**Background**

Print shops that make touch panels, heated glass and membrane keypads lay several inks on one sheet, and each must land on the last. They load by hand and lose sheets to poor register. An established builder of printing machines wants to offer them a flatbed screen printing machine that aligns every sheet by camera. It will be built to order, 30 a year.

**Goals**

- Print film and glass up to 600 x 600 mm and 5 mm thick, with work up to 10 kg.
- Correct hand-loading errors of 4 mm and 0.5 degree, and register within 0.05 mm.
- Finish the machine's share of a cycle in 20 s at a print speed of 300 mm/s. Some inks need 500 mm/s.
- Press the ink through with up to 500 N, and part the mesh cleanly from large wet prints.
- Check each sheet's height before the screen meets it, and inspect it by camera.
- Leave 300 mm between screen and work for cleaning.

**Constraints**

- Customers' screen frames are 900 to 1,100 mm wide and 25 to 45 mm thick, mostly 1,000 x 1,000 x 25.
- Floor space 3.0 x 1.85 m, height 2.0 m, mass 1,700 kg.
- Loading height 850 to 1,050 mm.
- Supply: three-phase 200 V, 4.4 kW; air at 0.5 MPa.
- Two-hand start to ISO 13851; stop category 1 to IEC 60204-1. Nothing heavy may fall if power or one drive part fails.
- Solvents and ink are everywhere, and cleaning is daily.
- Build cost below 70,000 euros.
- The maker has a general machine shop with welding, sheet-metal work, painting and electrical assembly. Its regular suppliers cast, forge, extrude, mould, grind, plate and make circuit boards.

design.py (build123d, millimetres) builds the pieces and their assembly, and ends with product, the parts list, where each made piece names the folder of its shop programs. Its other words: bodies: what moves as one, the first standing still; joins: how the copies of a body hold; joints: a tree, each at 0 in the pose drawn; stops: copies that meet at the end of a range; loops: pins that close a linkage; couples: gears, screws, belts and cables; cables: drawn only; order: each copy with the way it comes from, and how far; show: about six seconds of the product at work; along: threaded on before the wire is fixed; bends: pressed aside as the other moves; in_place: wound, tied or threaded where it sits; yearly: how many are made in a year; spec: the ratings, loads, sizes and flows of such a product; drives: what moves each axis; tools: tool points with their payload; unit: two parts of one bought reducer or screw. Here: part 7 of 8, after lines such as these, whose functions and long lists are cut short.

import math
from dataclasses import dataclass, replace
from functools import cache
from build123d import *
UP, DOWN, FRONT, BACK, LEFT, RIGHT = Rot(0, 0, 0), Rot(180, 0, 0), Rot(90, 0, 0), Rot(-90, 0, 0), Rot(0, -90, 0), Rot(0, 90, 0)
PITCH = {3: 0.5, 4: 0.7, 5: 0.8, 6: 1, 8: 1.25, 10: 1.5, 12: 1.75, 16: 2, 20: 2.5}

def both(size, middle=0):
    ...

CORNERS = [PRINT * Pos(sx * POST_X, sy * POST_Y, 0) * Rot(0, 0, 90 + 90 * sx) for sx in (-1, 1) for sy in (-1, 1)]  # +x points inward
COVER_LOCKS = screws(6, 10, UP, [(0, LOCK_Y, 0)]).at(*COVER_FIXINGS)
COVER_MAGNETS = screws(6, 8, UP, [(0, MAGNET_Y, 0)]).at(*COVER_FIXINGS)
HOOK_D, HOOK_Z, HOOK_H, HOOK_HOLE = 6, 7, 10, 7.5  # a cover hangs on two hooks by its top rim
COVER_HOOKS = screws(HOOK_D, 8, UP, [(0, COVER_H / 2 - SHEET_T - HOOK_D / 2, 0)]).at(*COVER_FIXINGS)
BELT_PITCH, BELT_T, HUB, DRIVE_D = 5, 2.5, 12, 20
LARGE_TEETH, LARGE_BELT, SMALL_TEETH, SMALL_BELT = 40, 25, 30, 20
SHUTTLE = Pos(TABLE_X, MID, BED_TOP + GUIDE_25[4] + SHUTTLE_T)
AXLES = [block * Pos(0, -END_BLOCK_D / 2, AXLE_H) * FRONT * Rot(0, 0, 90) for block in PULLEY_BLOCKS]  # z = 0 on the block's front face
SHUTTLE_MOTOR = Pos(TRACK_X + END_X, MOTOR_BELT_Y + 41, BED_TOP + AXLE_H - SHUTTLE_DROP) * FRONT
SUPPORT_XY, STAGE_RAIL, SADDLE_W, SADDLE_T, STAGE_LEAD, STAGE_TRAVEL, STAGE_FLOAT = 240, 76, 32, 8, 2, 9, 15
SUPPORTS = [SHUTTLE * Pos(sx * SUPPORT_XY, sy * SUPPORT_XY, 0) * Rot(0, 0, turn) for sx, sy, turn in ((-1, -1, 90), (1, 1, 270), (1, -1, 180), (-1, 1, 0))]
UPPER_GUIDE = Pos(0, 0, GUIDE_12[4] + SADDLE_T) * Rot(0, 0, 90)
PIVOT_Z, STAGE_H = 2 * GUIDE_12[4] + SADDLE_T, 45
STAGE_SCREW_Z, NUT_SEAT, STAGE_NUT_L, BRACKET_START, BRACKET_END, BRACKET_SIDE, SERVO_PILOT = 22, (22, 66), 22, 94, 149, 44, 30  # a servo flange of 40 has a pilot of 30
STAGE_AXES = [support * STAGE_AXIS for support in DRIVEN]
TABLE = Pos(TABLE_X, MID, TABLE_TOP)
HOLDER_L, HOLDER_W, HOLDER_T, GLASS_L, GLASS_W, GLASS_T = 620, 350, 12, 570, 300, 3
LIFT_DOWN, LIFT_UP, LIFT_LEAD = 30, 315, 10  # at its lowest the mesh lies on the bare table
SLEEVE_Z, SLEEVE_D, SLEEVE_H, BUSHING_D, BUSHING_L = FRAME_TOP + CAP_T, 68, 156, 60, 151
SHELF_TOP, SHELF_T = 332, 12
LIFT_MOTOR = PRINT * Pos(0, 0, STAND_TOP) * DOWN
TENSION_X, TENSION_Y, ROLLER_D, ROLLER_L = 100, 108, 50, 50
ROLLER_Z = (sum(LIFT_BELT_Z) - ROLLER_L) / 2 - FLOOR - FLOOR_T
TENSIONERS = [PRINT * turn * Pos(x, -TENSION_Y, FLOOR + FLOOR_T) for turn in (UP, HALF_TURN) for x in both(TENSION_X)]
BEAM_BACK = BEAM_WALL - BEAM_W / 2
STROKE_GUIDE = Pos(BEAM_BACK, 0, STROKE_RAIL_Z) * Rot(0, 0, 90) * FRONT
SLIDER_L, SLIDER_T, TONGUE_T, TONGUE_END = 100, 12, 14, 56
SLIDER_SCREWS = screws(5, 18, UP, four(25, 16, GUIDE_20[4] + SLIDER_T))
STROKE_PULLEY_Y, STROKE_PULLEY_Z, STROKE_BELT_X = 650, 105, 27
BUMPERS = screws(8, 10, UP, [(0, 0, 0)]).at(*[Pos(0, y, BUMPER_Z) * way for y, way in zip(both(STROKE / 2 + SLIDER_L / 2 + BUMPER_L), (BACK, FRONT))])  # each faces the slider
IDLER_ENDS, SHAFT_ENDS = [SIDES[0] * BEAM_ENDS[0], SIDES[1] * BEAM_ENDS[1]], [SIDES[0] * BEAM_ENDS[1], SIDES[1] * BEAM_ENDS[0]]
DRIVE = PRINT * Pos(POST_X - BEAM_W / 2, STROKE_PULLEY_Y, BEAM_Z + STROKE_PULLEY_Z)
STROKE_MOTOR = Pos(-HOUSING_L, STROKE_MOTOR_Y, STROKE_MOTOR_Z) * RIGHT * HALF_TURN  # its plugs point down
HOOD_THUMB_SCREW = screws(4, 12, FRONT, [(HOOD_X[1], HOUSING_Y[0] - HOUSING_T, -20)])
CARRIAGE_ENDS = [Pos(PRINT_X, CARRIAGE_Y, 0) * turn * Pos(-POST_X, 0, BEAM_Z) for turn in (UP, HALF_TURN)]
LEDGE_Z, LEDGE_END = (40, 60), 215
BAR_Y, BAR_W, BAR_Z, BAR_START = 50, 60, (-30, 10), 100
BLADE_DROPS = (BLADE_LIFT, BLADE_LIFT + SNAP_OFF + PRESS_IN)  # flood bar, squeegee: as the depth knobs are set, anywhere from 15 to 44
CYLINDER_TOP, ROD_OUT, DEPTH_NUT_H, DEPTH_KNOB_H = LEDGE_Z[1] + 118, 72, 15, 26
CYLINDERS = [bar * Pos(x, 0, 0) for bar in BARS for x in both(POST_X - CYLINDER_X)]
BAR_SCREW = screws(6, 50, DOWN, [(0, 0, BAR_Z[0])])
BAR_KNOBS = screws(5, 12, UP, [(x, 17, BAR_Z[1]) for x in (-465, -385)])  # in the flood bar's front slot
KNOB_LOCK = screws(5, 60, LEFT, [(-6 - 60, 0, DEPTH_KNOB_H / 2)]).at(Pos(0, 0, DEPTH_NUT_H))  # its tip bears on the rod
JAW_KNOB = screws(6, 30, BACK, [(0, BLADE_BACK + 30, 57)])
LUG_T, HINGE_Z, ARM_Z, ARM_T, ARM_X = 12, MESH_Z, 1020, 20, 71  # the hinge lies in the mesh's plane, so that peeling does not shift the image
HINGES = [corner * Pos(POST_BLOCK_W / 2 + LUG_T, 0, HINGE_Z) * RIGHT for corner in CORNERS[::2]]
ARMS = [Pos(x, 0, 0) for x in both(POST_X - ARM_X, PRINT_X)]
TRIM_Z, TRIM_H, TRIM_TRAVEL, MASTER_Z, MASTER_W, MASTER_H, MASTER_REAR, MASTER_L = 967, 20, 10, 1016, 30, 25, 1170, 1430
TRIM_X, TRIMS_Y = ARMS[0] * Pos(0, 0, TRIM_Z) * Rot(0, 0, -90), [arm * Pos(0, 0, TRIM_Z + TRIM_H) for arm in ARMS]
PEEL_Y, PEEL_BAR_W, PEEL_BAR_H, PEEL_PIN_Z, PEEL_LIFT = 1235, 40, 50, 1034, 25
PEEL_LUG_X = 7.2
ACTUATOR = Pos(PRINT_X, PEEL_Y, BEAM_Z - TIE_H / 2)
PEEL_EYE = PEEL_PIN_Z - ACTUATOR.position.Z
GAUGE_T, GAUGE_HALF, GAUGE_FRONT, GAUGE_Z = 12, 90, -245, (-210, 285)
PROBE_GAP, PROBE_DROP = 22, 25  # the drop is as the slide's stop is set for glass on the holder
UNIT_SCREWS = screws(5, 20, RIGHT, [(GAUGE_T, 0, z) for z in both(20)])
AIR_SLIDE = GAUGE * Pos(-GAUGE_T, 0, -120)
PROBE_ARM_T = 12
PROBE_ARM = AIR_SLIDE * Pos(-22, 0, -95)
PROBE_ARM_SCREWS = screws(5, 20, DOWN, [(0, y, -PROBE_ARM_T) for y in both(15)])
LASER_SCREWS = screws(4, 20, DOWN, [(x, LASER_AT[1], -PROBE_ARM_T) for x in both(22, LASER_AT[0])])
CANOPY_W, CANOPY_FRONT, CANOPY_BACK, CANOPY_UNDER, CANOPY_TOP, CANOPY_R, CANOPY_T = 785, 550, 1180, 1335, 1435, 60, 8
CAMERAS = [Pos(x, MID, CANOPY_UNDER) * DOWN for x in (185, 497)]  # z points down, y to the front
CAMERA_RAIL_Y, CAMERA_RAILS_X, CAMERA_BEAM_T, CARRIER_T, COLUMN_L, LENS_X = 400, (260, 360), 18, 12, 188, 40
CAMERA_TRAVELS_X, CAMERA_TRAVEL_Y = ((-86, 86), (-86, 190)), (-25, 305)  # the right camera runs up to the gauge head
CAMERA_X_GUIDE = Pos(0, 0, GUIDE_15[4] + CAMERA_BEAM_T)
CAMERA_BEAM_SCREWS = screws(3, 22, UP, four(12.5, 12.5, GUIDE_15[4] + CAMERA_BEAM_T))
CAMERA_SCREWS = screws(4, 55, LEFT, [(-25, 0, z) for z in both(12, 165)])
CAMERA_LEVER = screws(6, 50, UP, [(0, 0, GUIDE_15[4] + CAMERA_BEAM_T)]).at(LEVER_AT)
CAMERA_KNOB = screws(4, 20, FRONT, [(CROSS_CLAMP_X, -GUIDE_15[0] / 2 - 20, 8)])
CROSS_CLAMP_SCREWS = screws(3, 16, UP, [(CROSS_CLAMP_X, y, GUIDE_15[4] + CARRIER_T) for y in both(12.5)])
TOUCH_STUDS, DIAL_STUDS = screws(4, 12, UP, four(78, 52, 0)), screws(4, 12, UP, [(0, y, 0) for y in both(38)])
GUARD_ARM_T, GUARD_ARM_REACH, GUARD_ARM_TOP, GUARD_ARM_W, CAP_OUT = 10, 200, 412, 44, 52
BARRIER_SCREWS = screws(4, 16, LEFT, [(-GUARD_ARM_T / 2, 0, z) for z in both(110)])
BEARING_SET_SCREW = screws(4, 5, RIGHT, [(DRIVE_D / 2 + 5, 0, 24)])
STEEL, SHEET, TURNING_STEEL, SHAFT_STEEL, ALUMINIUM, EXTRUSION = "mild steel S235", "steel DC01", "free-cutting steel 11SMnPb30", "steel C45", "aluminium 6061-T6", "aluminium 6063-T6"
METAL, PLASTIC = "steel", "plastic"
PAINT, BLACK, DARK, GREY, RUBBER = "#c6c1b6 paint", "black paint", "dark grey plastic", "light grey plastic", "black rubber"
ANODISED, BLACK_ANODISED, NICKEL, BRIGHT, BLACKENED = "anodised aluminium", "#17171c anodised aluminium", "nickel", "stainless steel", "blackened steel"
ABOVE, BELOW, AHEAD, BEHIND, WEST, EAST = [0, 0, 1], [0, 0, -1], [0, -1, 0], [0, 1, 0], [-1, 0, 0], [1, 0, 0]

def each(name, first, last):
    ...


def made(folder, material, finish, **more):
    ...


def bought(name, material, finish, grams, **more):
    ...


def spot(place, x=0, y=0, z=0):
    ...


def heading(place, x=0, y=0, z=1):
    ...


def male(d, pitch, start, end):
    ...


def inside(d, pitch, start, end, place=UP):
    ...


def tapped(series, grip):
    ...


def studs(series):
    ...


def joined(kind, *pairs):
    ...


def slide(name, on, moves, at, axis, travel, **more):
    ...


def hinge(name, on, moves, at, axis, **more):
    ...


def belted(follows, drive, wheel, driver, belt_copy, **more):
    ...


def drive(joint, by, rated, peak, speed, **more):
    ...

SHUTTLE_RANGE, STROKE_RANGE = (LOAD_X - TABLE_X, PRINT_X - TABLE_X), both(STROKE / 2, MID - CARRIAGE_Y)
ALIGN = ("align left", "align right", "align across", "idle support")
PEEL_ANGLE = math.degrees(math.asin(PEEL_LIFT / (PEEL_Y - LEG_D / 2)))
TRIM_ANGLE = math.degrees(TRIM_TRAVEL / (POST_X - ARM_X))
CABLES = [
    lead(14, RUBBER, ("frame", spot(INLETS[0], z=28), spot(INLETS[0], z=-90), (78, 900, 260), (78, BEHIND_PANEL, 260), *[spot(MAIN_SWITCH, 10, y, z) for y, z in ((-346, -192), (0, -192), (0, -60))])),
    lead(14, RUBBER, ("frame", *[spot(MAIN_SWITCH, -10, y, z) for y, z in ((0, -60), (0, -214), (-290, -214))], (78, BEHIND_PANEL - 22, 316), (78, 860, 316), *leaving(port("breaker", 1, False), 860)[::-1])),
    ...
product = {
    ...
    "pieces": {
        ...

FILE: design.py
        "Stroke block": bought("linear guide size 20 with one long sealed block", METAL, BRIGHT, 470, threads=tapped(SLIDER_SCREWS, SLIDER_T)),
        "Bumper block": made("bumper_block", ALUMINIUM, ANODISED),
        "Bumper block screw": {"bought": "ISO4762 M5x50", "finish": BRIGHT},
        "Bumper": bought("rubber buffer 30 x 30 with stud M8", "rubber", RUBBER, 38, threads=[male(BUMPERS.d, PITCH[BUMPERS.d], -BUMPERS.length, 0)]),
        "Idler stud": bought("idler pulley 5M 30 teeth with ball bearings on a stud with a slotted flange", METAL, BLACKENED, 250),
        "Idler pulley": bought("idler pulley 5M 30 teeth with ball bearings on a stud with a slotted flange", "aluminium", "aluminium", 100),
        "Stroke sensor": bought("flat inductive proximity sensor 24 V, range 5 on all metals", PLASTIC, DARK, 14),
        "Beam bolt": {"bought": "ISO4762 M8x70", "finish": BRIGHT},
        "Tie bar": made("tie_bar", ALUMINIUM, ANODISED),
        "Peel actuator": bought("electric cylinder with ball screw 12 x 5 and servo motor 200 V 200 W with absolute encoder and brake", "aluminium", BLACK, 2900),
        "Peel rod": bought("electric cylinder with ball screw 12 x 5 and servo motor 200 V 200 W with absolute encoder and brake", METAL, BRIGHT, 340, threads=[{**inside(8, 1.25, 0, 0), "from": [PEEL_LUG_X - 0.2, 0, PEEL_EYE], "to": [0.2 - PEEL_LUG_X, 0, PEEL_EYE]}]),
        "Tie screw": {"bought": "ISO4762 M8x60", "finish": BRIGHT},
        "Peel pin": bought("shoulder screw 10 x 12, M8", METAL, BLACKENED, 22, threads=[male(8, 1.25, -12, 0)]),
        "Slider": made("slider", ALUMINIUM, ANODISED),
        "Narrow tooth plate": bought("toothed clamp plate 5M for a belt of 20", "aluminium", "aluminium", 50),
        "Stroke clamp": made("stroke_clamp", ALUMINIUM, ANODISED),
        "Slider screw": {"bought": "ISO4762 M5x18", "finish": BRIGHT},
        "Cross shaft": made("cross_shaft", "structural steel S355", BLACK),
        "Short stub": made("short_stub", "structural steel S355", BLACK),
        "Long stub": made("long_stub", "structural steel S355", BLACK),
        "Flange bearing": bought("flange bearing unit UFL004", "zinc", "zinc steel", 190),
        "Flange bearing ring": bought("flange bearing unit UFL004", METAL, BRIGHT, 70, threads=tapped(BEARING_SET_SCREW, 0)),
        "Bearing set screw": {"bought": "ISO4026 M4x5"},
        "Stroke belt": bought("timing belt 5M 20 mm with steel cord, 2750 long, its ends in the clamp", "rubber", RUBBER, 200),
        "Beam lid": made("beam_lid", "aluminium 5052-H32", ANODISED),
        "End cap": made("end_cap", ALUMINIUM, PAINT),
        "End cap screw": {"bought": "ISO7380 M4x16", "finish": PAINT},
        "Housing back": made("housing_back", ALUMINIUM, PAINT),
        "Cap screw M4x20": {"bought": "ISO4762 M4x20", "finish": BRIGHT},
        "Housing floor": made("housing_floor", SHEET, PAINT),
        "Housing face": made("housing_face", ALUMINIUM, PAINT),
        "Housing spacer": made("housing_spacer", STEEL, BLACKENED),
        "Housing tie": {"bought": "ISO4762 M8x130", "finish": BRIGHT},
        "Drive belt": bought("timing belt 5M 20 mm, 335 long", "rubber", RUBBER, 25),
        "Housing hood": made("housing_hood", SHEET, PAINT),
        "Hood screw": {"bought": "ISO7380 M4x12", "finish": PAINT},
        "Hood thumb screw": bought("knurled thumb screw M4x12", PLASTIC, "black plastic", 3, threads=[male(4, PITCH[4], -HOOD_THUMB_SCREW.length, 0)]),
        "Knob guard": made("knob_guard", STEEL, "#4a4e5a paint"),
        "Guard screw": {"bought": "ISO4762 M8x16", "finish": BRIGHT},
        "Cheek": made("cheek", ALUMINIUM, ANODISED),
        "Cheek pin": {"bought": "ISO2338 8x20"},
        "Wing": made("wing", ALUMINIUM, ANODISED),
        "Blade bar": made("blade_bar", EXTRUSION, ANODISED),
        "Guide rod": made("guide_rod", "hardened shaft steel", "chrome"),
        "Rod screw": {"bought": "ISO4762 M6x12", "finish": BRIGHT},
        "Blade hanger": made("blade_hanger", ALUMINIUM, ANODISED),
        "Hanger screw": {"bought": "ISO4762 M6x50", "finish": BRIGHT},
        "Cylinder ledge": made("cylinder_ledge", ALUMINIUM, ANODISED),
        "Blade guide": bought("flanged linear ball bushing 16, triple length", METAL, BRIGHT, 490),
        "Upright": made("upright", ALUMINIUM, ANODISED),
        "Upright screw": {"bought": "ISO4762 M6x30", "finish": BRIGHT},
        "Tie rod": made("tie_rod", "stainless steel 304", "stainless steel"),
        "Tie rod screw": {"bought": "ISO4762 M6x40", "finish": BRIGHT},
        "Blade cylinder": bought("double-acting air cylinder bore 32, stroke 50, with through rod and lockable stroke knob", "aluminium", "chrome", 430, threads=[male(22, 1.5, LEDGE_Z[1] - 30, LEDGE_Z[1])]),
        "Blade rod": bought("double-acting air cylinder bore 32, stroke 50, with through rod and lockable stroke knob", METAL, BRIGHT, 190, threads=[*tapped(BAR_SCREW, BAR_Z[1] - BAR_Z[0]), male(12, 1, CYLINDER_TOP + 5, CYLINDER_TOP + ROD_OUT)]),
        "Depth nut": bought("double-acting air cylinder bore 32, stroke 50, with through rod and lockable stroke knob", METAL, BRIGHT, 47, threads=[inside(12, 1, 0, DEPTH_NUT_H)]),
        "Depth knob": bought("double-acting air cylinder bore 32, stroke 50, with through rod and lockable stroke knob", PLASTIC, "black plastic", 55, threads=[inside(12, 1, 0, DEPTH_KNOB_H), inside(5, 0.8, 6, 21, Pos(0, 0, DEPTH_KNOB_H / 2) * LEFT)]),
        "Knob lock": bought("small clamp lever with stud M5x36", "zinc", BLACK, 22, threads=[male(KNOB_LOCK.d, PITCH[KNOB_LOCK.d], -KNOB_LOCK.length, -24)]),
        "Bar knob": bought("knurled knob 24 with stud M5x12", "aluminium", "chrome", 28, threads=[male(BAR_KNOBS.d, PITCH[BAR_KNOBS.d], -BAR_KNOBS.length, 0)]),
        "Cylinder nut": bought("lock nut M22x1.5", METAL, BRIGHT, 24, threads=[inside(22, 1.5, 0, 8)]),
        "Bar screw": {"bought": "ISO4762 M6x50", "finish": BRIGHT},
        "Flood bar": made("flood_bar", EXTRUSION, ANODISED),
        "Blade jaw": made("blade_jaw", ALUMINIUM, ANODISED),
        "Blade washer": {"bought": "ISO7089 M6", "finish": BRIGHT},
        "Jaw knob": bought("star knob 22 with stud M6x30", PLASTIC, "black plastic", 12, threads=[male(JAW_KNOB.d, PITCH[JAW_KNOB.d], -JAW_KNOB.length, 0)]),
        "Squeegee holder": made("squeegee_holder", EXTRUSION, ANODISED),
        "Blade screw": {"bought": "ISO4762 M6x30", "finish": BRIGHT},
        "Squeegee": bought("polyurethane squeegee 9 x 40, 75 Shore A, with a ground edge", "rubber", "#c9a23c rubber", 275),
        "Squeegee strip": made("squeegee_strip", ALUMINIUM, ANODISED),
        "Squeegee screw": {"bought": "ISO7380 M5x25", "finish": BRIGHT},
        "Wing screw": {"bought": "ISO4762 M6x25", "finish": BLACKENED},
        "Hose tray": made("hose_tray", "aluminium 5052-H32", ANODISED),
        "Hose arm": made("hose_arm", ALUMINIUM, ANODISED),
        "Hose clamp": bought("clamp for a ribbon of four hoses of 4", PLASTIC, "black plastic", 5),
        "Lead shelf": made("lead_shelf", SHEET, PAINT),
        "Lead hanger": made("lead_hanger", SHEET, PAINT),
        "Pillar base": made("pillar_base", STEEL, PAINT),
        "Tall pillar": made("tall_pillar", STEEL, PAINT),
        "Short pillar": made("short_pillar", STEEL, PAINT),
        "Pillar cap": made("pillar_cap", STEEL, PAINT),
        "Bridge lug": made("bridge_lug", STEEL, PAINT),
        "Bridge plate": made("bridge_plate", ALUMINIUM, BLACK_ANODISED),
        "Bridge washer": {"bought": "ISO7089 M12", "finish": BRIGHT},
        "Bridge bolt": {"bought": "ISO4762 M12x35", "finish": BRIGHT},
        "Gauge plate": made("gauge_plate", ALUMINIUM, BLACK_ANODISED),
        "Scanner": bought("inspection camera 24 V 6 W with long lens", "aluminium", BLACK, 1100, threads=tapped(UNIT_SCREWS, GAUGE_T)),
        "Valve block": bought("solenoid valve 24 V 1 W with throttles", "aluminium", "#3a3c48 paint", 420, threads=tapped(UNIT_SCREWS, GAUGE_T)),
        "Air slide": bought("guided air cylinder bore 25, stroke 40, with adjustable down stop", "aluminium", BLACK, 1000, threads=tapped(UNIT_SCREWS, GAUGE_T)),
        "Air slide rods": bought("guided air cylinder bore 25, stroke 40, with adjustable down stop", METAL, BLACKENED, 600, threads=tapped(PROBE_ARM_SCREWS.at(PROBE_ARM).within(AIR_SLIDE), PROBE_ARM_T)),
        "Unit screw": {"bought": "ISO4762 M5x20", "finish": BLACKENED},
        "Probe arm": made("probe_arm", ALUMINIUM, BLACK_ANODISED),
        "Probe": bought("contact height probe 24 V M12", METAL, "chrome", 70, threads=[male(12, 1.75, -PROBE_ARM_T, 14)]),
        "Laser sensor": bought("laser distance sensor 24 V 2 W", "aluminium", BLACK, 160, threads=tapped(LASER_SCREWS, PROBE_ARM_T)),
        "Gauge hood": made("gauge_hood", SHEET, BLACK),
        "Gauge hood screw": {"bought": "ISO7380 M4x10", "finish": BLACKENED},
        "Gauge screw": {"bought": "ISO4762 M8x25", "finish": BLACKENED},
        "Canopy foot": made("canopy_foot", STEEL, PAINT),
        "Canopy side": made("canopy_side", STEEL, PAINT),
        "Batten": made("batten", STEEL, PAINT),
        "Canopy floor": made("canopy_floor", STEEL, PAINT),
        "Canopy skin": made("canopy_skin", SHEET, PAINT),
        "Clinch nut M3": {"bought": "CLINCH M3"},
        "Slot nut": bought("T-slot nut M6 for a slot of 10, 22 long", METAL, BLACKENED, 23, threads=[inside(6, 1, -CANOPY_T - 6, -2)]),
        "Canopy wall": made("canopy_wall", SHEET, "#d3ccc8 paint"),
        "Canopy key plate": made("canopy_key_plate", SHEET, "#a9adb8 paint"),
        "Standoff": {"bought": "STANDOFF M3x12"},
        "Canopy board": made("canopy_board", "FR4", "green"),
        "Key": bought("key switch 12 x 12 with cap, 24 V 50 mA", PLASTIC, "#d8d8d0 plastic", 3),
        "Board screw": {"bought": "ISO7380 M3x6", "finish": BRIGHT},
        "Key plate screw": {"bought": "ISO7380 M3x6", "finish": BRIGHT},
        "Monitor": bought("LCD monitor 14 inch 24 V 25 W on its stand", PLASTIC, "#b9b6cc plastic", 3600),
        "Monitor screen": bought("LCD monitor 14 inch 24 V 25 W on its stand", "glass", "#a9a8dc plastic", 340),
        "Camera rail": bought("miniature linear guide size 15, 400 long, with end stops", METAL, BLACKENED, 420),
        "Camera block": bought("miniature linear guide size 15, 400 long, with end stops", METAL, BLACKENED, 95, threads=tapped(CAMERA_BEAM_SCREWS, CAMERA_BEAM_T)),
        "Camera rail screw": {"bought": "ISO4762 M3x12", "finish": BLACKENED},
        "Camera beam": made("camera_beam", ALUMINIUM, BLACK_ANODISED),
        "Long camera beam": made("long_camera_beam", ALUMINIUM, BLACK_ANODISED),
        "Camera beam screw": {"bought": "ISO4762 M3x22", "finish": BRIGHT},
        "Cross rail": bought("miniature linear guide size 15, 260 long, with end stops", METAL, BLACKENED, 270),
        "Cross block": bought("miniature linear guide size 15, 260 long, with end stops", METAL, BLACKENED, 95, threads=tapped(CAMERA_BEAM_SCREWS, CAMERA_BEAM_T)),
        "Long cross rail": bought("miniature linear guide size 15, 360 long, with end stops", METAL, BLACKENED, 375),
        "Long cross block": bought("miniature linear guide size 15, 360 long, with end stops", METAL, BLACKENED, 95, threads=tapped(CAMERA_BEAM_SCREWS, CAMERA_BEAM_T)),

        "Cross clamp": bought("hand clamp for a miniature guide size 15", METAL, BLACKENED, 42, threads=[*tapped(CROSS_CLAMP_SCREWS, CARRIER_T), *tapped(replace(CAMERA_KNOB, length=18), 11.5)]),
        "Clamp spacer": bought("spacer 6.4 x 20 x 16", "aluminium", BLACK, 12),
        "Clamp lever": bought("adjustable clamp lever with stud M6x50", "zinc", BLACK, 48, threads=[male(CAMERA_LEVER.d, PITCH[CAMERA_LEVER.d], -CAMERA_LEVER.length, 0)]),
        "Camera carrier": made("camera_carrier", ALUMINIUM, BLACK_ANODISED),
        "Camera column": made("camera_column", ALUMINIUM, BLACK_ANODISED),
        "Carrier screw": {"bought": "ISO4762 M3x16", "finish": BRIGHT},
        "Camera knob": bought("star knob 14 with stud M4x20", PLASTIC, "black plastic", 4, threads=[male(CAMERA_KNOB.d, PITCH[CAMERA_KNOB.d], -CAMERA_KNOB.length, 0)]),
        "Camera": bought("alignment camera 24 V 3 W with C-mount telecentric lens, lockable focus from 125 to 155, and coaxial lamp", "aluminium", "#4c4e58 paint", 190, threads=tapped(CAMERA_SCREWS, 50)),
        "Camera lamp": bought("alignment camera 24 V 3 W with C-mount telecentric lens, lockable focus from 125 to 155, and coaxial lamp", "aluminium", "#f08a70 plastic", 45),
        "Camera screw": {"bought": "ISO4762 M4x55", "finish": BRIGHT},
        "Ring light": bought("LED ring light 24 V 4 W", "aluminium", BLACK, 260),
        "Console": made("console", SHEET, PAINT),
        "Console end": made("console_end", SHEET, PAINT),
        "Touch panel": bought("touch panel 5.7 inch 24 V 7 W", PLASTIC, "#1c1c28 plastic", 600, threads=studs(TOUCH_STUDS)),
        "Touch screen": bought("touch panel 5.7 inch 24 V 7 W", "glass", "#a89cdc plastic", 35),
        "Dial": bought("panel pressure gauge 1 MPa", METAL, "chrome", 260, threads=studs(DIAL_STUDS)),
        "Stud nut": {"bought": "ISO4032 M4"},
        "Regulator": bought("panel air regulator 0.7 MPa for blade pressure", "aluminium", "aluminium", 75, threads=[male(22, 1.5, -16, 0)]),
        "Console key plate": made("console_key_plate", SHEET, "#8e968c paint"),
        "Console board": made("console_board", "FR4", "green"),
        "Stop button": bought("emergency stop button 22 mm with two opening contacts", PLASTIC, "#c8281e plastic", 50, threads=[male(22, 1.5, -16, 0)]),
        "Start button": bought("shrouded push button 22 mm with a closing and an opening contact", PLASTIC, "#d8d8d0 plastic", 35, threads=[male(22, 1.5, -16, 0)]),
        "Panel nut": bought("panel nut M22x1.5", PLASTIC, "black plastic", 2, threads=[inside(22, 1.5, 0, 5)]),
        "Key box": made("key_box", SHEET, PAINT),
        "Key box base": made("key_box_base", STEEL, PAINT),
        "Key box end": made("key_box_end", SHEET, PAINT),
        "Box key plate": made("box_key_plate", SHEET, "#a9adb8 paint"),
        "Box board": made("box_board", "FR4", "green"),
        "Guard arm": made("guard_arm", STEEL, PAINT),
        "Light barrier": bought("safety light curtain 24 V 300 high, sender or receiver", "aluminium", "aluminium", 420, threads=tapped(BARRIER_SCREWS, GUARD_ARM_T)),
        "Barrier screw": {"bought": "ISO7380 M4x16", "finish": BRIGHT},
        "Cable clip": bought("screw-on clip for a cable of 5", PLASTIC, "black plastic", 2),
        "Guard arm screw": {"bought": "ISO7380 M6x20", "finish": BRIGHT},
        "Cover magnet": bought("pot magnet 25 x 18 with stud M6", METAL, "zinc steel", 66, threads=[male(COVER_MAGNETS.d, PITCH[COVER_MAGNETS.d], -COVER_MAGNETS.length, 0)]),
        "Cover hook": bought("square-bend screw hook M6", METAL, "zinc steel", 5, threads=[male(HOOK_D, PITCH[HOOK_D], -COVER_HOOKS.length, 0)]),
        "Port cover": made("port_cover", SHEET, PAINT),
        "Vent cover": made("vent_cover", SHEET, PAINT),
        "Switch plate": made("switch_plate", STEEL, PAINT),
        "Main switch": bought("load-break switch 3 poles 25 A for a hole of 22", PLASTIC, GREY, 160, threads=[male(22, 1.5, 0, 10)]),
        "Main switch handle": bought("lockable handle for a load-break switch", PLASTIC, "#c8281e plastic", 45, threads=[inside(22, 1.5, 0, 10)]),
        "Print cover": made("print_cover", SHEET, PAINT),
        "End cover": made("end_cover", SHEET, PAINT),
        "Cover lock": bought("coin-slot panel screw with spacer, M6", METAL, "black plastic", 35, threads=[male(COVER_LOCKS.d, PITCH[COVER_LOCKS.d], -COVER_LOCKS.length, 0)]),
        "Pull": bought("snap-in recessed pull 92 x 30", PLASTIC, "#c9b8a4 plastic", 11),
        "Port grommet": bought("snap-in vent plug 44", "rubber", RUBBER, 8),
    },
    "bodies": {
        "frame": [],
        "lift motor": ["Lift motor shaft-1", *each("Motor pulley", 1, 2), *each("Pulley screw", 1, 2)],
        "roller 1": ["Tension roller-1"],
        "roller 2": ["Tension roller-2"],
        "roller 3": ["Tension roller-3"],
        "roller 4": ["Tension roller-4"],
        "lift screw 1": ["Lift support ring-1", "Lift screw-1", "Lift lock nut-1", "Small key-1", "Screw pulley-1", "Pulley screw-3", "Brake hub-1"],
        "lift screw 2": ["Lift support ring-2", "Lift screw-2", "Lift lock nut-2", "Small key-2", "Screw pulley-2", "Pulley screw-4"],
        "lift screw 3": ["Lift support ring-3", "Lift screw-3", "Lift lock nut-3", "Small key-3", "Screw pulley-3", "Pulley screw-5"],
        "lift screw 4": ["Lift support ring-4", "Lift screw-4", "Lift lock nut-4", "Small key-4", "Screw pulley-4", "Pulley screw-6", "Brake hub-2"],
        "head": [*each("Lift nut", 1, 4), *each("Nut holder", 1, 4), "Lift flag-1", "Cap screw M4x20-13", *each("Cap screw M5x20", 1, 16), *each("Post", 1, 4), *each("Holder set screw", 1, 4), *each("Post block", 1, 4),
            *each("Post set screw", 1, 4), *each("Hinge lug", 1, 2), *each("Cap screw M6x16", 33, 44), *each("Hinge pin", 1, 2), *each("Beam", 1, 2), *each("Stroke rail", 1, 2),
            *each("Stroke rail screw", 1, 16), *each("Bumper block", 1, 4), *each("Bumper block screw", 1, 8), *each("Bumper", 1, 4), *each("Idler stud", 1, 2), *each("Cap screw M6x16", 45, 54), *each("Stroke sensor", 1, 2), *each("Button screw M4x10", 16, 19),
            *each("Beam bolt", 1, 16), "Tie bar-1", "Peel actuator-1", *each("Cap screw M6x20", 6, 9), *each("Tie screw", 1, 4), *each("Flange bearing", 1, 3), *each("Stroke belt", 1, 2),
            *each("Beam lid", 1, 2), *each("Button screw M4x10", 22, 45), *each("End cap", 1, 4), *each("End cap screw", 1, 12), "Housing back-1", *each("Cap screw M4x20", 1, 4), "Housing floor-1",
            *each("Button screw M4x10", 46, 47), "Housing face-1", "Geared servo-2", *each("Large washer", 5, 8), *each("Cap screw M6x20", 10, 13), "Drive belt-1", "Housing hood-1",
            *each("Hood screw", 1, 8), "Hood thumb screw-1", *each("Knob guard", 1, 2), *each("Guard screw", 1, 4), *each("Housing spacer", 1, 4), *each("Washer M8", 5, 8), *each("Housing tie", 1, 4),
            *each("Rest lug", 1, 2), *each("Rest screw", 1, 2), *each("Stop nut", 1, 2), *each("Hinge washer", 1, 2), "Hose tray-1", *each("Button screw M4x10", 48, 49), *each("Hose clamp", 1, 2),
            *each("Cap screw M4x20", 5, 8), "Lead hanger-1", *each("Button screw M6x12", 7, 8)],
        "shuttle motor": ["Geared servo shaft-1", "Large pulley-1", "Pulley screw-7"],
        "shuttle": [*each("Shuttle block", 1, 4), "Shuttle plate-1", "Chain bracket-1", *each("Button screw M5x12", 11, 12), "Belt block-1", "Wide tooth plate-1", "Belt plate-1", *each("Belt clamp screw", 1, 4), *each("Cap screw M6x16", 17, 32),
            *each("Lower rail", 1, 4), *each("Stage rail screw", 1, 8), *each("Stage bracket", 1, 3), *each("Stage support", 1, 3), *each("Stage support screw", 1, 12),
            *each("Cap screw M5x16", 1, 6), *each("Stage servo", 1, 3), *each("Stage servo screw", 1, 6), "Striker-1", *each("Striker screw", 1, 2), *each("Stage lock", 1, 4),
            *each("Cap screw M5x16", 7, 14), "Vacuum switch-1", *each("Button screw M4x10", 11, 12), "Apron-1", *each("Button screw M4x10", 13, 15)],
        "shuttle idler": ["Cartridge ring-1", "Idler axle-1", "Large key-1", "Large pulley-2", "Pulley screw-8"],
        "shuttle axle": ["Cartridge ring-2", "Drive axle-1", *each("Large key", 2, 3), *each("Large pulley", 3, 4), *each("Pulley screw", 9, 10)],
        "saddle 1": ["Lower block-1", "Saddle-1", *each("Saddle screw", 1, 4), "Upper rail-1", *each("Stage rail screw", 9, 10), "Stage nut-1", *each("Stage nut screw", 1, 2)],
        "saddle 2": ["Lower block-2", "Saddle-2", *each("Saddle screw", 5, 8), "Upper rail-2", *each("Stage rail screw", 11, 12), "Stage nut-2", *each("Stage nut screw", 3, 4)],
        "saddle 3": ["Lower block-3", "Saddle-3", *each("Saddle screw", 9, 12), "Upper rail-3", *each("Stage rail screw", 13, 14), "Stage nut-3", *each("Stage nut screw", 5, 6)],
        "saddle 4": ["Lower block-4", "Saddle-4", *each("Saddle screw", 13, 16), "Upper rail-4", *each("Stage rail screw", 15, 16)],
        "pivot 1": ["Upper block-1", "Pivot-1", *each("Pivot screw", 1, 4), "Pivot bearing ring-1", "Pivot washer-1", "Button screw M5x10-17"],
        "pivot 2": ["Upper block-2", "Pivot-2", *each("Pivot screw", 5, 8), "Pivot bearing ring-2", "Pivot washer-2", "Button screw M5x10-18"],
        "pivot 3": ["Upper block-3", "Pivot-3", *each("Pivot screw", 9, 12), "Pivot bearing ring-3", "Pivot washer-3", "Button screw M5x10-19"],
        "pivot 4": ["Upper block-4", "Pivot-4", *each("Pivot screw", 13, 16), "Pivot bearing ring-4", "Pivot washer-4", "Button screw M5x10-20"],
        "stage screw 1": ["Stage screw-1", "Stage support ring-1", "Stage lock nut-1", "Coupling-1", "Stage servo shaft-1", *each("Coupling screw", 1, 2)],
        "stage screw 2": ["Stage screw-2", "Stage support ring-2", "Stage lock nut-2", "Coupling-2", "Stage servo shaft-2", *each("Coupling screw", 3, 4)],
        "stage screw 3": ["Stage screw-3", "Stage support ring-3", "Stage lock nut-3", "Coupling-3", "Stage servo shaft-3", *each("Coupling screw", 5, 6)],
        "table": [*each("Tab foot", 1, 4), *each("Lock tab", 1, 4), *each("Tab screw", 1, 8), "Table back-1", *each("Pivot bearing", 1, 4), "Vacuum elbow-1", *each("Cap screw M5x16", 15, 22),
            "Table top-1", *each("Cap screw M6x25", 1, 8), "Work holder-1", *each("Work holder screw", 1, 4), *each("Masking film", 1, 2), *each("Register pin", 1, 3), "Glass sheet-1"],
        "peel frame": ["Peel bar-1", *each("Peel arm", 1, 2), *each("Peel bar screw", 1, 4), *each("Hinge bush", 1, 2), "Peel lug-1", *each("Peel lug screw", 1, 2),
            "Cross stage-1", "Cross stage knob-1", "Trim riser-1", *each("Trim foot screw", 1, 4), "Trim stage-2", "Trim stage knob-2", *each("Trim screw", 3, 4), *each("Keeper", 1, 2),
            *each("Keeper screw", 1, 4), *each("Keeper knob", 1, 2)],
        "trim across": ["Cross stage slide-1", "Trim stage-1", "Trim stage knob-1", *each("Trim screw", 1, 2)],
        "trim left": ["Trim stage slide-1", "Trim pin-1"],
        "trim right": ["Trim stage slide-2", "Trim pin-2"],
        "master frame": [*each("Holder rail", 1, 2), *each("Rail clamp", 1, 4), *each("Cap screw M6x25", 9, 16), "Front bar-1", "Rear bar-1", *each("Rail knob", 1, 2),
            *each("Rear rail knob", 1, 2), *each("Screen bar", 1, 4), "Mesh-1", *each("Frame clamp", 1, 2), *each("Rear frame clamp", 1, 2), *each("Stop lug", 1, 2), *each("Cap screw M5x16", 23, 26), *each("Screen stop", 1, 2),
            *each("Stop nut", 3, 4)],
        "carriage": [*each("Stroke block", 1, 2), *each("Slider", 1, 2), *each("Narrow tooth plate", 1, 2), *each("Stroke clamp", 1, 2), *each("Cap screw M4x25", 17, 24),
            *each("Slider screw", 1, 8), *each("Cheek", 1, 2), *each("Cap screw M6x20", 14, 17), *each("Wing", 1, 4), *each("Cylinder ledge", 1, 2), *each("Blade guide", 1, 4),
            *each("Cap screw M5x20", 19, 34), *each("Upright", 1, 2), *each("Upright screw", 1, 4), "Tie rod-1", *each("Tie rod screw", 1, 2), *each("Blade cylinder", 1, 4),
            *each("Cylinder nut", 1, 4), *each("Wing screw", 1, 16), *each("Cheek pin", 1, 4), "Hose arm-1", *each("Cap screw M5x16", 27, 28), "Hose clamp-3", *each("Cap screw M4x20", 9, 10)],
        "left idler": ["Idler pulley-1"],
        "right idler": ["Idler pulley-2"],
        "peel rod": ["Peel rod-1", "Peel pin-1"],
        "cross shaft": ["Cross shaft-1", "Short stub-1", "Long stub-1", *each("Large key", 4, 6), *each("Motor pulley", 3, 5), *each("Pulley screw", 11, 13),
            *each("Flange bearing ring", 1, 3), *each("Bearing set screw", 1, 3)],
        "stroke motor": ["Geared servo shaft-2", "Motor pulley-6", "Pulley screw-14"],
        "flood bar": ["Blade bar-1", *each("Bar knob", 1, 2), *each("Guide rod", 1, 2), *each("Large washer", 9, 10), *each("Rod screw", 1, 2), *each("Blade hanger", 1, 2), *each("Hanger screw", 1, 2),
            *each("Blade rod", 1, 2), *each("Depth knob", 1, 2), *each("Bar screw", 1, 2), "Flood bar-1", *each("Depth nut", 1, 2), *each("Blade jaw", 1, 2), *each("Blade washer", 1, 4),
            *each("Blade screw", 1, 4), *each("Jaw knob", 1, 2)],
        "squeegee": ["Blade bar-2", "Knob lock-1", *each("Guide rod", 3, 4), *each("Large washer", 11, 12), *each("Rod screw", 3, 4), *each("Blade hanger", 3, 4), *each("Hanger screw", 3, 4),
            *each("Blade rod", 3, 4), *each("Depth knob", 3, 4), *each("Bar screw", 3, 4), "Squeegee holder-1", *each("Blade screw", 5, 8), "Squeegee-1", "Squeegee strip-1",
            *each("Squeegee screw", 1, 6), *each("Depth nut", 3, 4), *each("Blade jaw", 3, 4), *each("Blade washer", 5, 8), *each("Jaw knob", 3, 4)],
        "probe": ["Air slide rods-1", "Probe arm-1", *each("Cap screw M5x20", 35, 36), "Probe-1", "Laser sensor-1", *each("Cap screw M4x20", 11, 12)],
        "camera beam 1": ["Slot nut-1", "Camera block-1", "Camera beam-1", *each("Camera beam screw", 1, 4), "Cross rail-1", *each("Camera rail screw", 9, 12),
            "Clamp spacer-1", "Clamp lever-1"],
        "camera beam 2": ["Slot nut-2", "Camera block-2", "Long camera beam-1", *each("Camera beam screw", 5, 8), "Long cross rail-1", *each("Camera rail screw", 13, 17),
            "Clamp spacer-2", "Clamp lever-2"],
        "camera 1": ["Cross block-1", "Cross clamp-1", "Camera carrier-1", "Camera column-1", *each("Cap screw M5x16", 29, 30), *each("Carrier screw", 1, 4), *each("Carrier screw", 9, 10),
            "Camera knob-1", "Camera-1", "Camera lamp-1", *each("Camera screw", 1, 2), "Ring light-1", *each("Cap screw M4x25", 25, 26)],
        "camera 2": ["Long cross block-1", "Cross clamp-2", "Camera carrier-2", "Camera column-2", *each("Cap screw M5x16", 31, 32), *each("Carrier screw", 5, 8), *each("Carrier screw", 11, 12),
            "Camera knob-2", "Camera-2", "Camera lamp-2", *each("Camera screw", 3, 4), "Ring light-2", *each("Cap screw M4x25", 27, 28)],
    },
    # Set screws, lock nuts and all screws on moving pieces get thread locker.
    # Dowel pins are m6 in H7. A hinge bush has the maker's oversize, and is drawn at its nominal size
    "joins": [
        *joined("weld", ("Cross tube-1", "Print runner-1"), ("Cross tube-1", "Print runner-2"), ("Cross tube-2", "Print runner-1"), ("Cross tube-2", "Print runner-2"),
            ("End sill-1", "Print runner-1"), ("End sill-1", "Print runner-2"), ("Joint leg-1", "Print runner-1"), ("Joint leg-2", "Print runner-2"), ("Leg-1", "Print runner-1"),
            ("Leg-2", "Print runner-2"), ("Middle foot-1", "Joint leg-1"), ("Middle foot-2", "Joint leg-2"), ("Corner foot-1", "Leg-1"), ("Corner foot-2", "Leg-2"),
            ("Gusset-1", "Joint leg-1"), ("Gusset-1", "Middle foot-1"), ("Gusset-2", "Joint leg-1"), ("Gusset-2", "Middle foot-1"), ("Gusset-3", "Joint leg-2"),
            ("Gusset-3", "Middle foot-2"), ("Gusset-4", "Joint leg-2"), ("Gusset-4", "Middle foot-2"), ("Gusset-5", "Leg-1"), ("Gusset-5", "Corner foot-1"), ("Gusset-6", "Leg-1"),
            ("Gusset-6", "Corner foot-1"), ("Gusset-7", "Leg-2"), ("Gusset-7", "Corner foot-2"), ("Gusset-8", "Leg-2"), ("Gusset-8", "Corner foot-2"), ("Screw shelf-1", "Joint leg-1"),
            ("Screw shelf-2", "Joint leg-2"), ("Screw shelf-3", "Leg-1"), ("Screw shelf-4", "Leg-2"), ("Leg closer-1", "Joint leg-1"), ("Leg closer-2", "Joint leg-2"),
            ("Leg closer-3", "Leg-1"), ("Leg closer-4", "Leg-2"), ("Leg plate-1", "Joint leg-1"), ("Leg plate-2", "Joint leg-1"), ("Leg plate-3", "Joint leg-2"),
            ("Leg plate-4", "Joint leg-2"), ("Leg plate-5", "Leg-1"), ("Leg plate-6", "Leg-1"), ("Leg plate-7", "Leg-2"), ("Leg plate-8", "Leg-2"), ("Bottom strip-1", "Print runner-1"),
            ("Bottom strip-2", "Print runner-2"), ("Print sill-1", "Joint leg-1"), ("Print sill-1", "Leg-1"), ("Print sill-1", "Leg plate-1"), ("Print sill-1", "Leg plate-5"),
            ("Print sill-1", "Bottom strip-1"), ("Print sill-2", "Joint leg-2"), ("Print sill-2", "Leg-2"), ("Print sill-2", "Leg plate-3"), ("Print sill-2", "Leg plate-7"),
            ("Print sill-2", "Bottom strip-2"), ("Print girder-1", "Cross tube-3"), ("Print girder-1", "Cross tube-4"), ("Print girder-1", "Cross tube-5"), ("Print girder-1", "Joint leg-1"),
            ("Print girder-1", "Leg-1"), ("Print girder-2", "Cross tube-3"), ("Print girder-2", "Cross tube-4"), ("Print girder-2", "Cross tube-5"), ("Print girder-2", "Joint leg-2"),
            ("Print girder-2", "Leg-2"), ("End tube-1", "Print girder-1"), ("End tube-1", "Print girder-2"), ("Print edge tube-1", "Joint leg-1"), ("Print edge tube-1", "Leg-1"),
            ("Print edge tube-1", "Leg plate-2"), ("Print edge tube-1", "Leg plate-6"), ("Print edge tube-2", "Joint leg-2"), ("Print edge tube-2", "Leg-2"),
            ("Print edge tube-2", "Leg plate-4"), ("Print edge tube-2", "Leg plate-8"), ("Motor hanger-1", "Cross tube-5"), ("Leg cap-1", "Joint leg-1"), ("Leg cap-2", "Joint leg-2"),
            ("Leg cap-3", "Leg-1"), ("Leg cap-4", "Leg-2"), ("Front print bed-1", "Print girder-1"), ("Rear print bed-1", "Print girder-2"), ("Earth stud-1", "Print edge tube-1"),
            ("Earth stud-2", "Print edge tube-2"), ("Earth stud-3", "End tube-1")),
        *joined("weld", ("Corner foot-3", "Leg-3"), ("Corner foot-4", "Leg-4"), ("Gusset-9", "Leg-3"), ("Gusset-9", "Corner foot-3"), ("Gusset-10", "Leg-3"), ("Gusset-10", "Corner foot-3"),
            ("Gusset-11", "Leg-4"), ("Gusset-11", "Corner foot-4"), ("Gusset-12", "Leg-4"), ("Gusset-12", "Corner foot-4"), ("Leg plate-9", "Leg-3"), ("Leg plate-10", "Leg-3"),
            ("Leg plate-11", "Leg-4"), ("Leg plate-12", "Leg-4"), ("Earth stud-6", "End tube-2"), ("Earth stud-7", "End tube-2"), ("Loading runner-1", "Cross tube-6"),
            ("Loading runner-1", "Cross tube-7"), ("Loading runner-1", "End sill-2"), ("Loading runner-1", "Leg-3"), ("Loading runner-2", "Cross tube-6"),
            ("Loading runner-2", "Cross tube-7"), ("Loading runner-2", "End sill-2"), ("Loading runner-2", "Leg-4"), ("Loading sill-1", "Leg-3"), ("Loading sill-1", "Leg plate-9"),
            ("Loading sill-2", "Leg-4"), ("Loading sill-2", "Leg plate-11"), ("Front girder-1", "Cross tube-8"), ("Front girder-1", "Front deck tube-1"), ("Front girder-1", "Leg-3"),
            ("Front girder-1", "End tube-2"), ("Rear girder-1", "Cross tube-8"), ("Rear girder-1", "Rear deck tube-1"), ("Rear girder-1", "Leg-4"), ("Rear girder-1", "End tube-2"),
            ("Front edge tube-1", "Leg-3"), ("Front edge tube-1", "Leg plate-10"), ("Front edge tube-1", "Earth stud-4"), ("Rear edge tube-1", "Leg-4"), ("Rear edge tube-1", "Leg plate-12"),
            ("Rear edge tube-1", "Earth stud-5"), ("Joint plate-1", "Loading runner-1"), ("Joint plate-1", "Loading sill-1"), ("Joint plate-1", "Front girder-1"),
            ("Joint plate-1", "Front edge tube-1"), ("Joint plate-2", "Loading runner-2"), ("Joint plate-2", "Loading sill-2"), ("Joint plate-2", "Rear girder-1"),
            ("Joint plate-2", "Rear edge tube-1"), ("Front loading bed-1", "Front girder-1"), ("Rear loading bed-1", "Rear girder-1")),
        *joined("weld", *[("Chain trough-1", other) for other in ("End tube-2", "Cross tube-8", "Front deck tube-1", "Rear deck tube-1", *each("Trough end", 1, 2))]),
        *joined("rests", ("Levelling bolt-1", "Corner pad-1"), ("Levelling bolt-2", "Corner pad-2"), ("Levelling bolt-3", "Corner pad-3"), ("Levelling bolt-4", "Corner pad-4"),
            ("Levelling bolt-5", "Middle pad-1"), ("Levelling bolt-6", "Middle pad-1"), ("Levelling bolt-7", "Middle pad-2"), ("Levelling bolt-8", "Middle pad-2")),
        *joined("press", ("Joint pin-1", "Joint plate-1"), ("Joint pin-2", "Joint plate-1"), ("Joint pin-3", "Joint plate-2"), ("Joint pin-4", "Joint plate-2")),
        *joined("weld", ("Earth stud-8", "Mounting plate-1")),
        *joined("press", ("Clinch nut M4-1", "Loading deck-1"), ("Clinch nut M4-2", "Loading deck-1")),
        *joined("press", ("Clinch nut M4-3", "Print deck-1"), ("Clinch nut M4-4", "Print deck-1"), ("Clinch nut M4-5", "Print deck-1"), ("Clinch nut M4-6", "Print deck-1")),
        *joined("press", ("Clinch nut M4-7", "Front strip-1"), ("Clinch nut M4-8", "Front strip-1")),
        *joined("press", *[(nut, "Gauge hood-1") for nut in each("Clinch nut M4", 9, 11)], *[(nut, "Canopy skin-1") for nut in each("Clinch nut M4", 12, 14)]),
        *joined("press", ("Idler axle-1", "Cartridge ring-1"), ("Drive axle-1", "Cartridge ring-2")),
        *joined("snap", ("Small grommet-1", "Front strip-1"), ("Small grommet-2", "Loading deck-1"), ("Small grommet-3", "Print deck-1"), ("Small grommet-4", "Front deck-1"),
            ("Small grommet-5", "Front deck-1"), ("Small grommet-6", "Front deck-1"), ("Small grommet-7", "Print deck-1")),
        *joined("snap", ("Large grommet-1", "Chain trough-1"), ("Large grommet-2", "Front strip-1"), ("Large grommet-3", "Rear deck-1"), ("Large grommet-4", "Rear strip-1")),
        *joined("weld", ("Guard end-1", "Pulley guard-1"), ("Guard end-2", "Pulley guard-1")),
        *joined("press", ("Pivot bearing-1", "Table back-1"), ("Pivot bearing-2", "Table back-1"), ("Pivot bearing-3", "Table back-1"), ("Pivot bearing-4", "Table back-1")),
        *joined("glue", ("Masking film-1", "Table top-1"), ("Masking film-2", "Table top-1")),
        *joined("rests", ("Register pin-1", "Work holder-1"), ("Register pin-2", "Work holder-1"), ("Register pin-3", "Work holder-1")),
        *joined("rests", ("Glass sheet-1", "Work holder-1")),
        *joined("press", ("Hinge bush-1", "Peel arm-1"), ("Hinge bush-2", "Peel arm-2")),
        *joined("weld", ("Screen bar-1", "Screen bar-2"), ("Screen bar-2", "Screen bar-3"), ("Screen bar-3", "Screen bar-4"), ("Screen bar-4", "Screen bar-1")),
        *joined("glue", ("Mesh-1", "Screen bar-1"), ("Mesh-1", "Screen bar-2"), ("Mesh-1", "Screen bar-3"), ("Mesh-1", "Screen bar-4")),
        *joined("press", ("Cheek pin-1", "Slider-1"), ("Cheek pin-2", "Slider-1"), ("Cheek pin-3", "Slider-2"), ("Cheek pin-4", "Slider-2")),
        *joined("weld", ("Short stub-1", "Cross shaft-1"), ("Long stub-1", "Cross shaft-1")),
        *joined("weld", ("Tall pillar-1", "Pillar base-1"), ("Tall pillar-2", "Pillar base-2"), ("Short pillar-1", "Pillar base-1"), ("Short pillar-1", "Tall pillar-1"),
            ("Short pillar-2", "Pillar base-2"), ("Short pillar-2", "Tall pillar-2"), ("Pillar cap-1", "Tall pillar-1"), ("Pillar cap-2", "Tall pillar-1"),
            ("Pillar cap-2", "Short pillar-1"), ("Pillar cap-3", "Tall pillar-2"), ("Pillar cap-4", "Tall pillar-2"), ("Pillar cap-4", "Short pillar-2"), ("Bridge lug-1", "Tall pillar-1"),
            ("Bridge lug-1", "Pillar cap-2"), ("Bridge lug-2", "Tall pillar-2"), ("Bridge lug-2", "Pillar cap-4")),
        *joined("press", ("Clinch nut M3-1", "Canopy skin-1"), ("Clinch nut M3-2", "Canopy skin-1"), ("Clinch nut M3-3", "Canopy skin-1"), ("Clinch nut M3-4", "Canopy skin-1")),
        *joined("weld", ("Canopy side-1", "Canopy foot-1"), ("Canopy side-2", "Canopy foot-1"), ("Batten-1", "Canopy side-1"), ("Batten-1", "Canopy side-2"), ("Batten-2", "Canopy side-1"),
            ("Batten-2", "Canopy side-2"), ("Canopy floor-1", "Canopy side-1"), ("Canopy floor-1", "Canopy side-2"), ("Canopy skin-1", "Canopy foot-1"), ("Canopy skin-1", "Canopy side-1"),
            ("Canopy skin-1", "Canopy side-2"), ("Canopy skin-1", "Canopy floor-1")),
        *joined("press", ("Standoff-1", "Canopy key plate-1"), ("Standoff-2", "Canopy key plate-1"), ("Standoff-3", "Canopy key plate-1"), ("Standoff-4", "Canopy key plate-1"),
            ("Standoff-5", "Canopy key plate-1"), ("Standoff-6", "Canopy key plate-1")),
        *joined("solder", ("Key-1", "Canopy board-1"), ("Key-2", "Canopy board-1"), ("Key-3", "Canopy board-1"), ("Key-4", "Canopy board-1"), ("Key-5", "Canopy board-1"),
            ("Key-6", "Canopy board-1"), ("Key-7", "Canopy board-1"), ("Key-8", "Canopy board-1"), ("Key-9", "Canopy board-1"), ("Key-10", "Canopy board-1"), ("Key-11", "Canopy board-1"),
            ("Key-12", "Canopy board-1"), ("Key-13", "Canopy board-1"), ("Key-14", "Canopy board-1"), ("Key-15", "Canopy board-1"), ("Key-16", "Canopy board-1")),
        *joined("snap", ("Small grommet-8", "Canopy skin-1")),
        *joined("rests", ("Monitor-1", "Canopy skin-1")),
        *joined("press", ("Clinch nut M3-5", "Console-1"), ("Clinch nut M3-6", "Console-1"), ("Clinch nut M3-7", "Console-1"), ("Clinch nut M3-8", "Console-1")),
        *joined("weld", ("Console end-1", "Console-1"), ("Console end-2", "Console-1")),
        *joined("glue", ("Touch screen-1", "Touch panel-1")),
        *joined("press", ("Standoff-7", "Console key plate-1"), ("Standoff-8", "Console key plate-1"), ("Standoff-9", "Console key plate-1"), ("Standoff-10", "Console key plate-1"),
            ("Standoff-11", "Console key plate-1"), ("Standoff-12", "Console key plate-1")),
        *joined("solder", ("Key-17", "Console board-1"), ("Key-18", "Console board-1"), ("Key-19", "Console board-1"), ("Key-20", "Console board-1"), ("Key-21", "Console board-1"),
            ("Key-22", "Console board-1"), ("Key-23", "Console board-1"), ("Key-24", "Console board-1"), ("Key-25", "Console board-1"), ("Key-26", "Console board-1"),
            ("Key-27", "Console board-1"), ("Key-28", "Console board-1"), ("Key-29", "Console board-1"), ("Key-30", "Console board-1"), ("Key-31", "Console board-1"),
            ("Key-32", "Console board-1")),
        *joined("press", ("Clinch nut M3-9", "Key box-1"), ("Clinch nut M3-10", "Key box-1"), ("Clinch nut M3-11", "Key box-1"), ("Clinch nut M3-12", "Key box-1")),
        *joined("weld", ("Key box-1", "Key box base-1"), ("Key box end-1", "Key box-1"), ("Key box end-2", "Key box-1")),
        *joined("press", ("Standoff-13", "Box key plate-1"), ("Standoff-14", "Box key plate-1"), ("Standoff-15", "Box key plate-1"), ("Standoff-16", "Box key plate-1"),
            ("Standoff-17", "Box key plate-1"), ("Standoff-18", "Box key plate-1")),
        *joined("solder", ("Key-33", "Box board-1"), ("Key-34", "Box board-1"), ("Key-35", "Box board-1"), ("Key-36", "Box board-1"), ("Key-37", "Box board-1"), ("Key-38", "Box board-1"),
            ("Key-39", "Box board-1"), ("Key-40", "Box board-1"), ("Key-41", "Box board-1"), ("Key-42", "Box board-1")),
        *joined("snap", ("Small grommet-9", "Key box-1")),
        *joined("weld", ("Earth stud-9", "Port cover-1")),
        *joined("weld", ("Earth stud-10", "Vent cover-1")),
        *joined("weld", ("Earth stud-11", "Print cover-1"), ("Earth stud-12", "Print cover-2")),
        *joined("weld", ("Earth stud-13", "End cover-1"), ("Earth stud-14", "End cover-2")),
        *joined("magnet", ("Cover magnet-1", "Port cover-1"), ("Cover magnet-2", "Port cover-1"), ("Cover magnet-3", "Vent cover-1"), ("Cover magnet-4", "Vent cover-1"),
            ("Cover magnet-5", "Print cover-1"), ("Cover magnet-6", "Print cover-1"), ("Cover magnet-7", "Print cover-2"), ("Cover magnet-8", "Print cover-2"),
            ("Cover magnet-9", "End cover-1"), ("Cover magnet-10", "End cover-1"), ("Cover magnet-11", "End cover-2"), ("Cover magnet-12", "End cover-2")),
        *joined("rests", *[(f"Cover hook-{k}", ("Port cover-1", "Vent cover-1", *each("Print cover", 1, 2), *each("End cover", 1, 2))[(k - 1) // 2]) for k in range(1, 13)]),
        *joined("snap", ("Pull-1", "Port cover-1"), ("Pull-2", "Port cover-1"), ("Pull-3", "Vent cover-1"), ("Pull-4", "Vent cover-1"), ("Pull-5", "Print cover-1"),
            ("Pull-6", "Print cover-1"), ("Pull-7", "Print cover-2"), ("Pull-8", "Print cover-2"), ("Pull-9", "End cover-1"), ("Pull-10", "End cover-1"), ("Pull-11", "End cover-2"),
            ("Pull-12", "End cover-2"), ("Port grommet-1", "Port cover-1")),
    ],
    "joints": [
        slide("shuttle", "frame", "shuttle", spot(SHUTTLE), EAST, SHUTTLE_RANGE),
        hinge("shuttle axle", "frame", "shuttle axle", spot(AXLES[1], z=-20), AHEAD),
        hinge("shuttle idler", "frame", "shuttle idler", spot(AXLES[0], z=-20), AHEAD),
        hinge("shuttle motor", "frame", "shuttle motor", spot(SHUTTLE_MOTOR), AHEAD),
        *[slide(name, "shuttle", f"saddle {k}", spot(at, z=6), heading(at, 1, 0, 0), both(STAGE_TRAVEL if k < 4 else STAGE_FLOAT)) for k, (name, at) in enumerate(zip(ALIGN, SUPPORTS), 1)],
        *[slide(f"float {k}", f"saddle {k}", f"pivot {k}", spot(at * UPPER_GUIDE, z=6), heading(at, 0, 1, 0), both(STAGE_FLOAT)) for k, at in enumerate(SUPPORTS, 1)],
        *[hinge(f"stage screw {k}", "shuttle", f"stage screw {k}", spot(at, z=BRACKET_START), heading(at)) for k, at in enumerate(STAGE_AXES, 1)],
        hinge("table turn", "pivot 1", "table", spot(SUPPORTS[0], z=STAGE_H + 4), ABOVE, range=[-1.1, 1.1]),
        slide("lift", "frame", "head", spot(CORNERS[0], z=SLEEVE_Z + BUSHING_L / 2), ABOVE, (-LIFT_DOWN, LIFT_UP), after={"shuttle": SHUTTLE_RANGE[0]}),
        *[hinge(f"lift screw {k}", "frame", f"lift screw {k}", spot(at, z=SHELF_TOP), ABOVE) for k, at in enumerate(CORNERS, 1)],
        *[hinge(f"roller {k}", "frame", f"roller {k}", spot(at, z=ROLLER_Z + ROLLER_L / 2), ABOVE) for k, at in enumerate(TENSIONERS, 1)],
        hinge("lift motor", "frame", "lift motor", spot(LIFT_MOTOR), ABOVE),
        slide("stroke", "head", "carriage", spot(CARRIAGE_ENDS[0] * STROKE_GUIDE, z=12), BEHIND, STROKE_RANGE),
        hinge("cross shaft", "head", "cross shaft", spot(SHAFT_ENDS[0], z=10), EAST),
        *[hinge(name, "head", name, spot(at, z=STROKE_BELT_X - BEAM_BACK), EAST) for name, at in zip(("left idler", "right idler"), IDLER_ENDS)],
        hinge("stroke motor", "head", "stroke motor", spot(DRIVE * STROKE_MOTOR), EAST),
        *[slide(name, "carriage", name, spot(at, z=LEDGE_Z[1]), ABOVE, (-drop, 0)) for name, at, drop in zip(("flood bar", "squeegee"), CYLINDERS[::2], BLADE_DROPS)],
        slide("peel", "head", "peel rod", spot(ACTUATOR), ABOVE, (0, PEEL_LIFT)),
        hinge("peel hinge", "head", "peel frame", spot(HINGES[0], z=ARM_T / 2), EAST, range=[0, PEEL_ANGLE + 0.01]),
        slide("trim across", "peel frame", "trim across", spot(TRIM_X, z=14), EAST, both(TRIM_TRAVEL), holds_by=["Cross stage-1", "Cross stage slide-1"]),
        slide("trim left", "trim across", "trim left", spot(TRIMS_Y[0], z=14), BEHIND, both(TRIM_TRAVEL), holds_by=["Trim stage-1", "Trim stage slide-1"]),
        slide("trim right", "peel frame", "trim right", spot(TRIMS_Y[1], z=14), BEHIND, both(TRIM_TRAVEL), holds_by=["Trim stage-2", "Trim stage slide-2"]),
        hinge("trim turn", "trim left", "master frame", spot(ARMS[0], z=MASTER_Z + MASTER_H / 2), ABOVE, range=[-TRIM_ANGLE / 2, TRIM_ANGLE / 2], holds_by=["Keeper knob-1", "Rear bar-1"]),
        slide("probe", "frame", "probe", spot(AIR_SLIDE, -22), ABOVE, (-PROBE_DROP, 0), after={"shuttle": SHUTTLE_RANGE[0]}),
        *[slide(f"camera {k} along", "frame", f"camera beam {k}", spot(at, z=8), BEHIND, CAMERA_TRAVEL_Y, holds_by=[f"Clamp spacer-{k}", "Canopy floor-1"]) for k, at in enumerate(CAMERAS, 1)],
        *[slide(f"camera {k} across", f"camera beam {k}", f"camera {k}", spot(at * CAMERA_X_GUIDE, z=8), EAST, travel, holds_by=[f"Camera knob-{k}", rail])
          for k, (at, travel, rail) in enumerate(zip(CAMERAS, CAMERA_TRAVELS_X, ("Cross rail-1", "Long cross rail-1")), 1)],
    ],
    "stops": [
        *[{"joint": "shuttle", "at": end, "between": ["Shuttle plate-1", f"Stop collar-{k}"]} for k, end in enumerate(SHUTTLE_RANGE, 1)],
        *[{"joint": "stroke", "at": end, "between": ["Slider-1", f"Bumper-{k}"]} for k, end in enumerate(STROKE_RANGE, 1)],
        {"joint": "lift", "at": -LIFT_DOWN, "between": ["Lift nut-1", "Lift screw-1"]},
        {"joint": "lift", "at": LIFT_UP, "between": ["Nut holder-1", "Ball bushing-1"]},
        *[{"joint": name, "at": -drop, "between": [f"Depth nut-{k}", f"Blade cylinder-{k}"]} for name, k, drop in zip(("flood bar", "squeegee"), (1, 3), BLADE_DROPS)],
        {"joint": "peel hinge", "at": 0, "between": ["Peel arm-1", "Rest screw-1"]},
    ],
    "loops": [
        *[{"between": ["table", f"pivot {k}"], "at": spot(at, z=STAGE_H + 4), "axis": ABOVE} for k, at in enumerate(SUPPORTS[1:], 2)],
        {"between": ["peel frame", "peel rod"], "at": spot(ACTUATOR, PEEL_LUG_X + LUG_T / 2, 0, PEEL_EYE), "axis": EAST, "type": "slot", "along": BEHIND},
        {"between": ["master frame", "trim right"], "at": spot(ARMS[1], z=MASTER_Z + MASTER_H / 2), "axis": ABOVE, "type": "slot", "along": EAST},
    ],
    "couples": [
        belted("shuttle axle", "shuttle", "Large pulley-3", "Wide tooth plate-1", "Shuttle belt-1", ratio=360 / (LARGE_TEETH * BELT_PITCH)),
        belted("shuttle idler", "shuttle axle", "Large pulley-2", "Large pulley-3", "Shuttle belt-1"),
        belted("shuttle motor", "shuttle axle", "Large pulley-1", "Large pulley-4", "Motor belt-1"),
        *[{"follows": f"stage screw {k}", "drive": name, "ratio": -360 / STAGE_LEAD, "between": [f"Stage screw-{k}", f"Stage nut-{k}"], "unit": True} for k, name in enumerate(ALIGN[:3], 1)],
        {"follows": "lift screw 1", "drive": "lift", "ratio": -360 / LIFT_LEAD, "between": ["Lift screw-1", "Lift nut-1"], "unit": True},
        belted("lift motor", "lift screw 1", "Motor pulley-2", "Screw pulley-1", "Lift belt-1"),
        belted("lift screw 3", "lift motor", "Screw pulley-3", "Motor pulley-2", "Lift belt-1"),
        *[belted(f"lift screw {k}", "lift motor", f"Screw pulley-{k}", "Motor pulley-1", "Lift belt-2") for k in (2, 4)],
        *[belted(f"roller {k}", "lift motor", f"Tension roller-{k}", f"Motor pulley-{3 - side}", f"Lift belt-{side}", crossed=True) for k, side in enumerate((1, 1, 2, 2), 1)],
        belted("cross shaft", "stroke", "Motor pulley-4", "Narrow tooth plate-1", "Stroke belt-1", ratio=360 / (SMALL_TEETH * BELT_PITCH)),
        belted("left idler", "cross shaft", "Idler pulley-1", "Motor pulley-4", "Stroke belt-1"),
        belted("right idler", "cross shaft", "Idler pulley-2", "Motor pulley-5", "Stroke belt-2"),
        belted("stroke motor", "cross shaft", "Motor pulley-6", "Motor pulley-3", "Drive belt-1"),
    ],
    # 750 W gives 2.39 N m and 100 W 0.32 N m at 3000 rpm, and three times that at the peak; gearboxes and screws pass 90 % each, belts 95 %.
    "drives": [
        drive("shuttle", ["Geared servo-1", "Geared servo shaft-1"], 610, 1800, 1000, brake=True),
        *[drive(name, [f"Stage servo-{k}", f"Stage servo shaft-{k}"], 900, 2700, 100) for k, name in enumerate(ALIGN[:3], 1)],
        drive("lift", ["Lift motor-1", "Lift motor shaft-1"], 5400, 16000, 100, brake=True),
        drive("stroke", ["Geared servo-2", "Geared servo shaft-2"], 810, 2400, 625, brake=True),
        drive("flood bar", ["Blade cylinder-1", "Blade rod-1"], 620, 690, 100),
        drive("squeegee", ["Blade cylinder-3", "Blade rod-3"], 620, 690, 100),
        drive("peel", ["Peel actuator-1", "Peel rod-1"], 650, 1900, 100, brake=True),
        drive("probe", ["Air slide-1", "Air slide rods-1"], 180, 200, 100),
    ],
    "tools": [{"on": "Work holder-1", "at": spot(TABLE, z=HOLDER_T), "payload_kg": 10}],
    "bends": [["Mesh-1", "Squeegee-1"], ["Mesh-1", "Flood bar-1"], *[["Cable chain-1", end] for end in ("Chain bracket-1", *each("Button screw M5x12", 11, 12))]],
    "cables": CABLES,
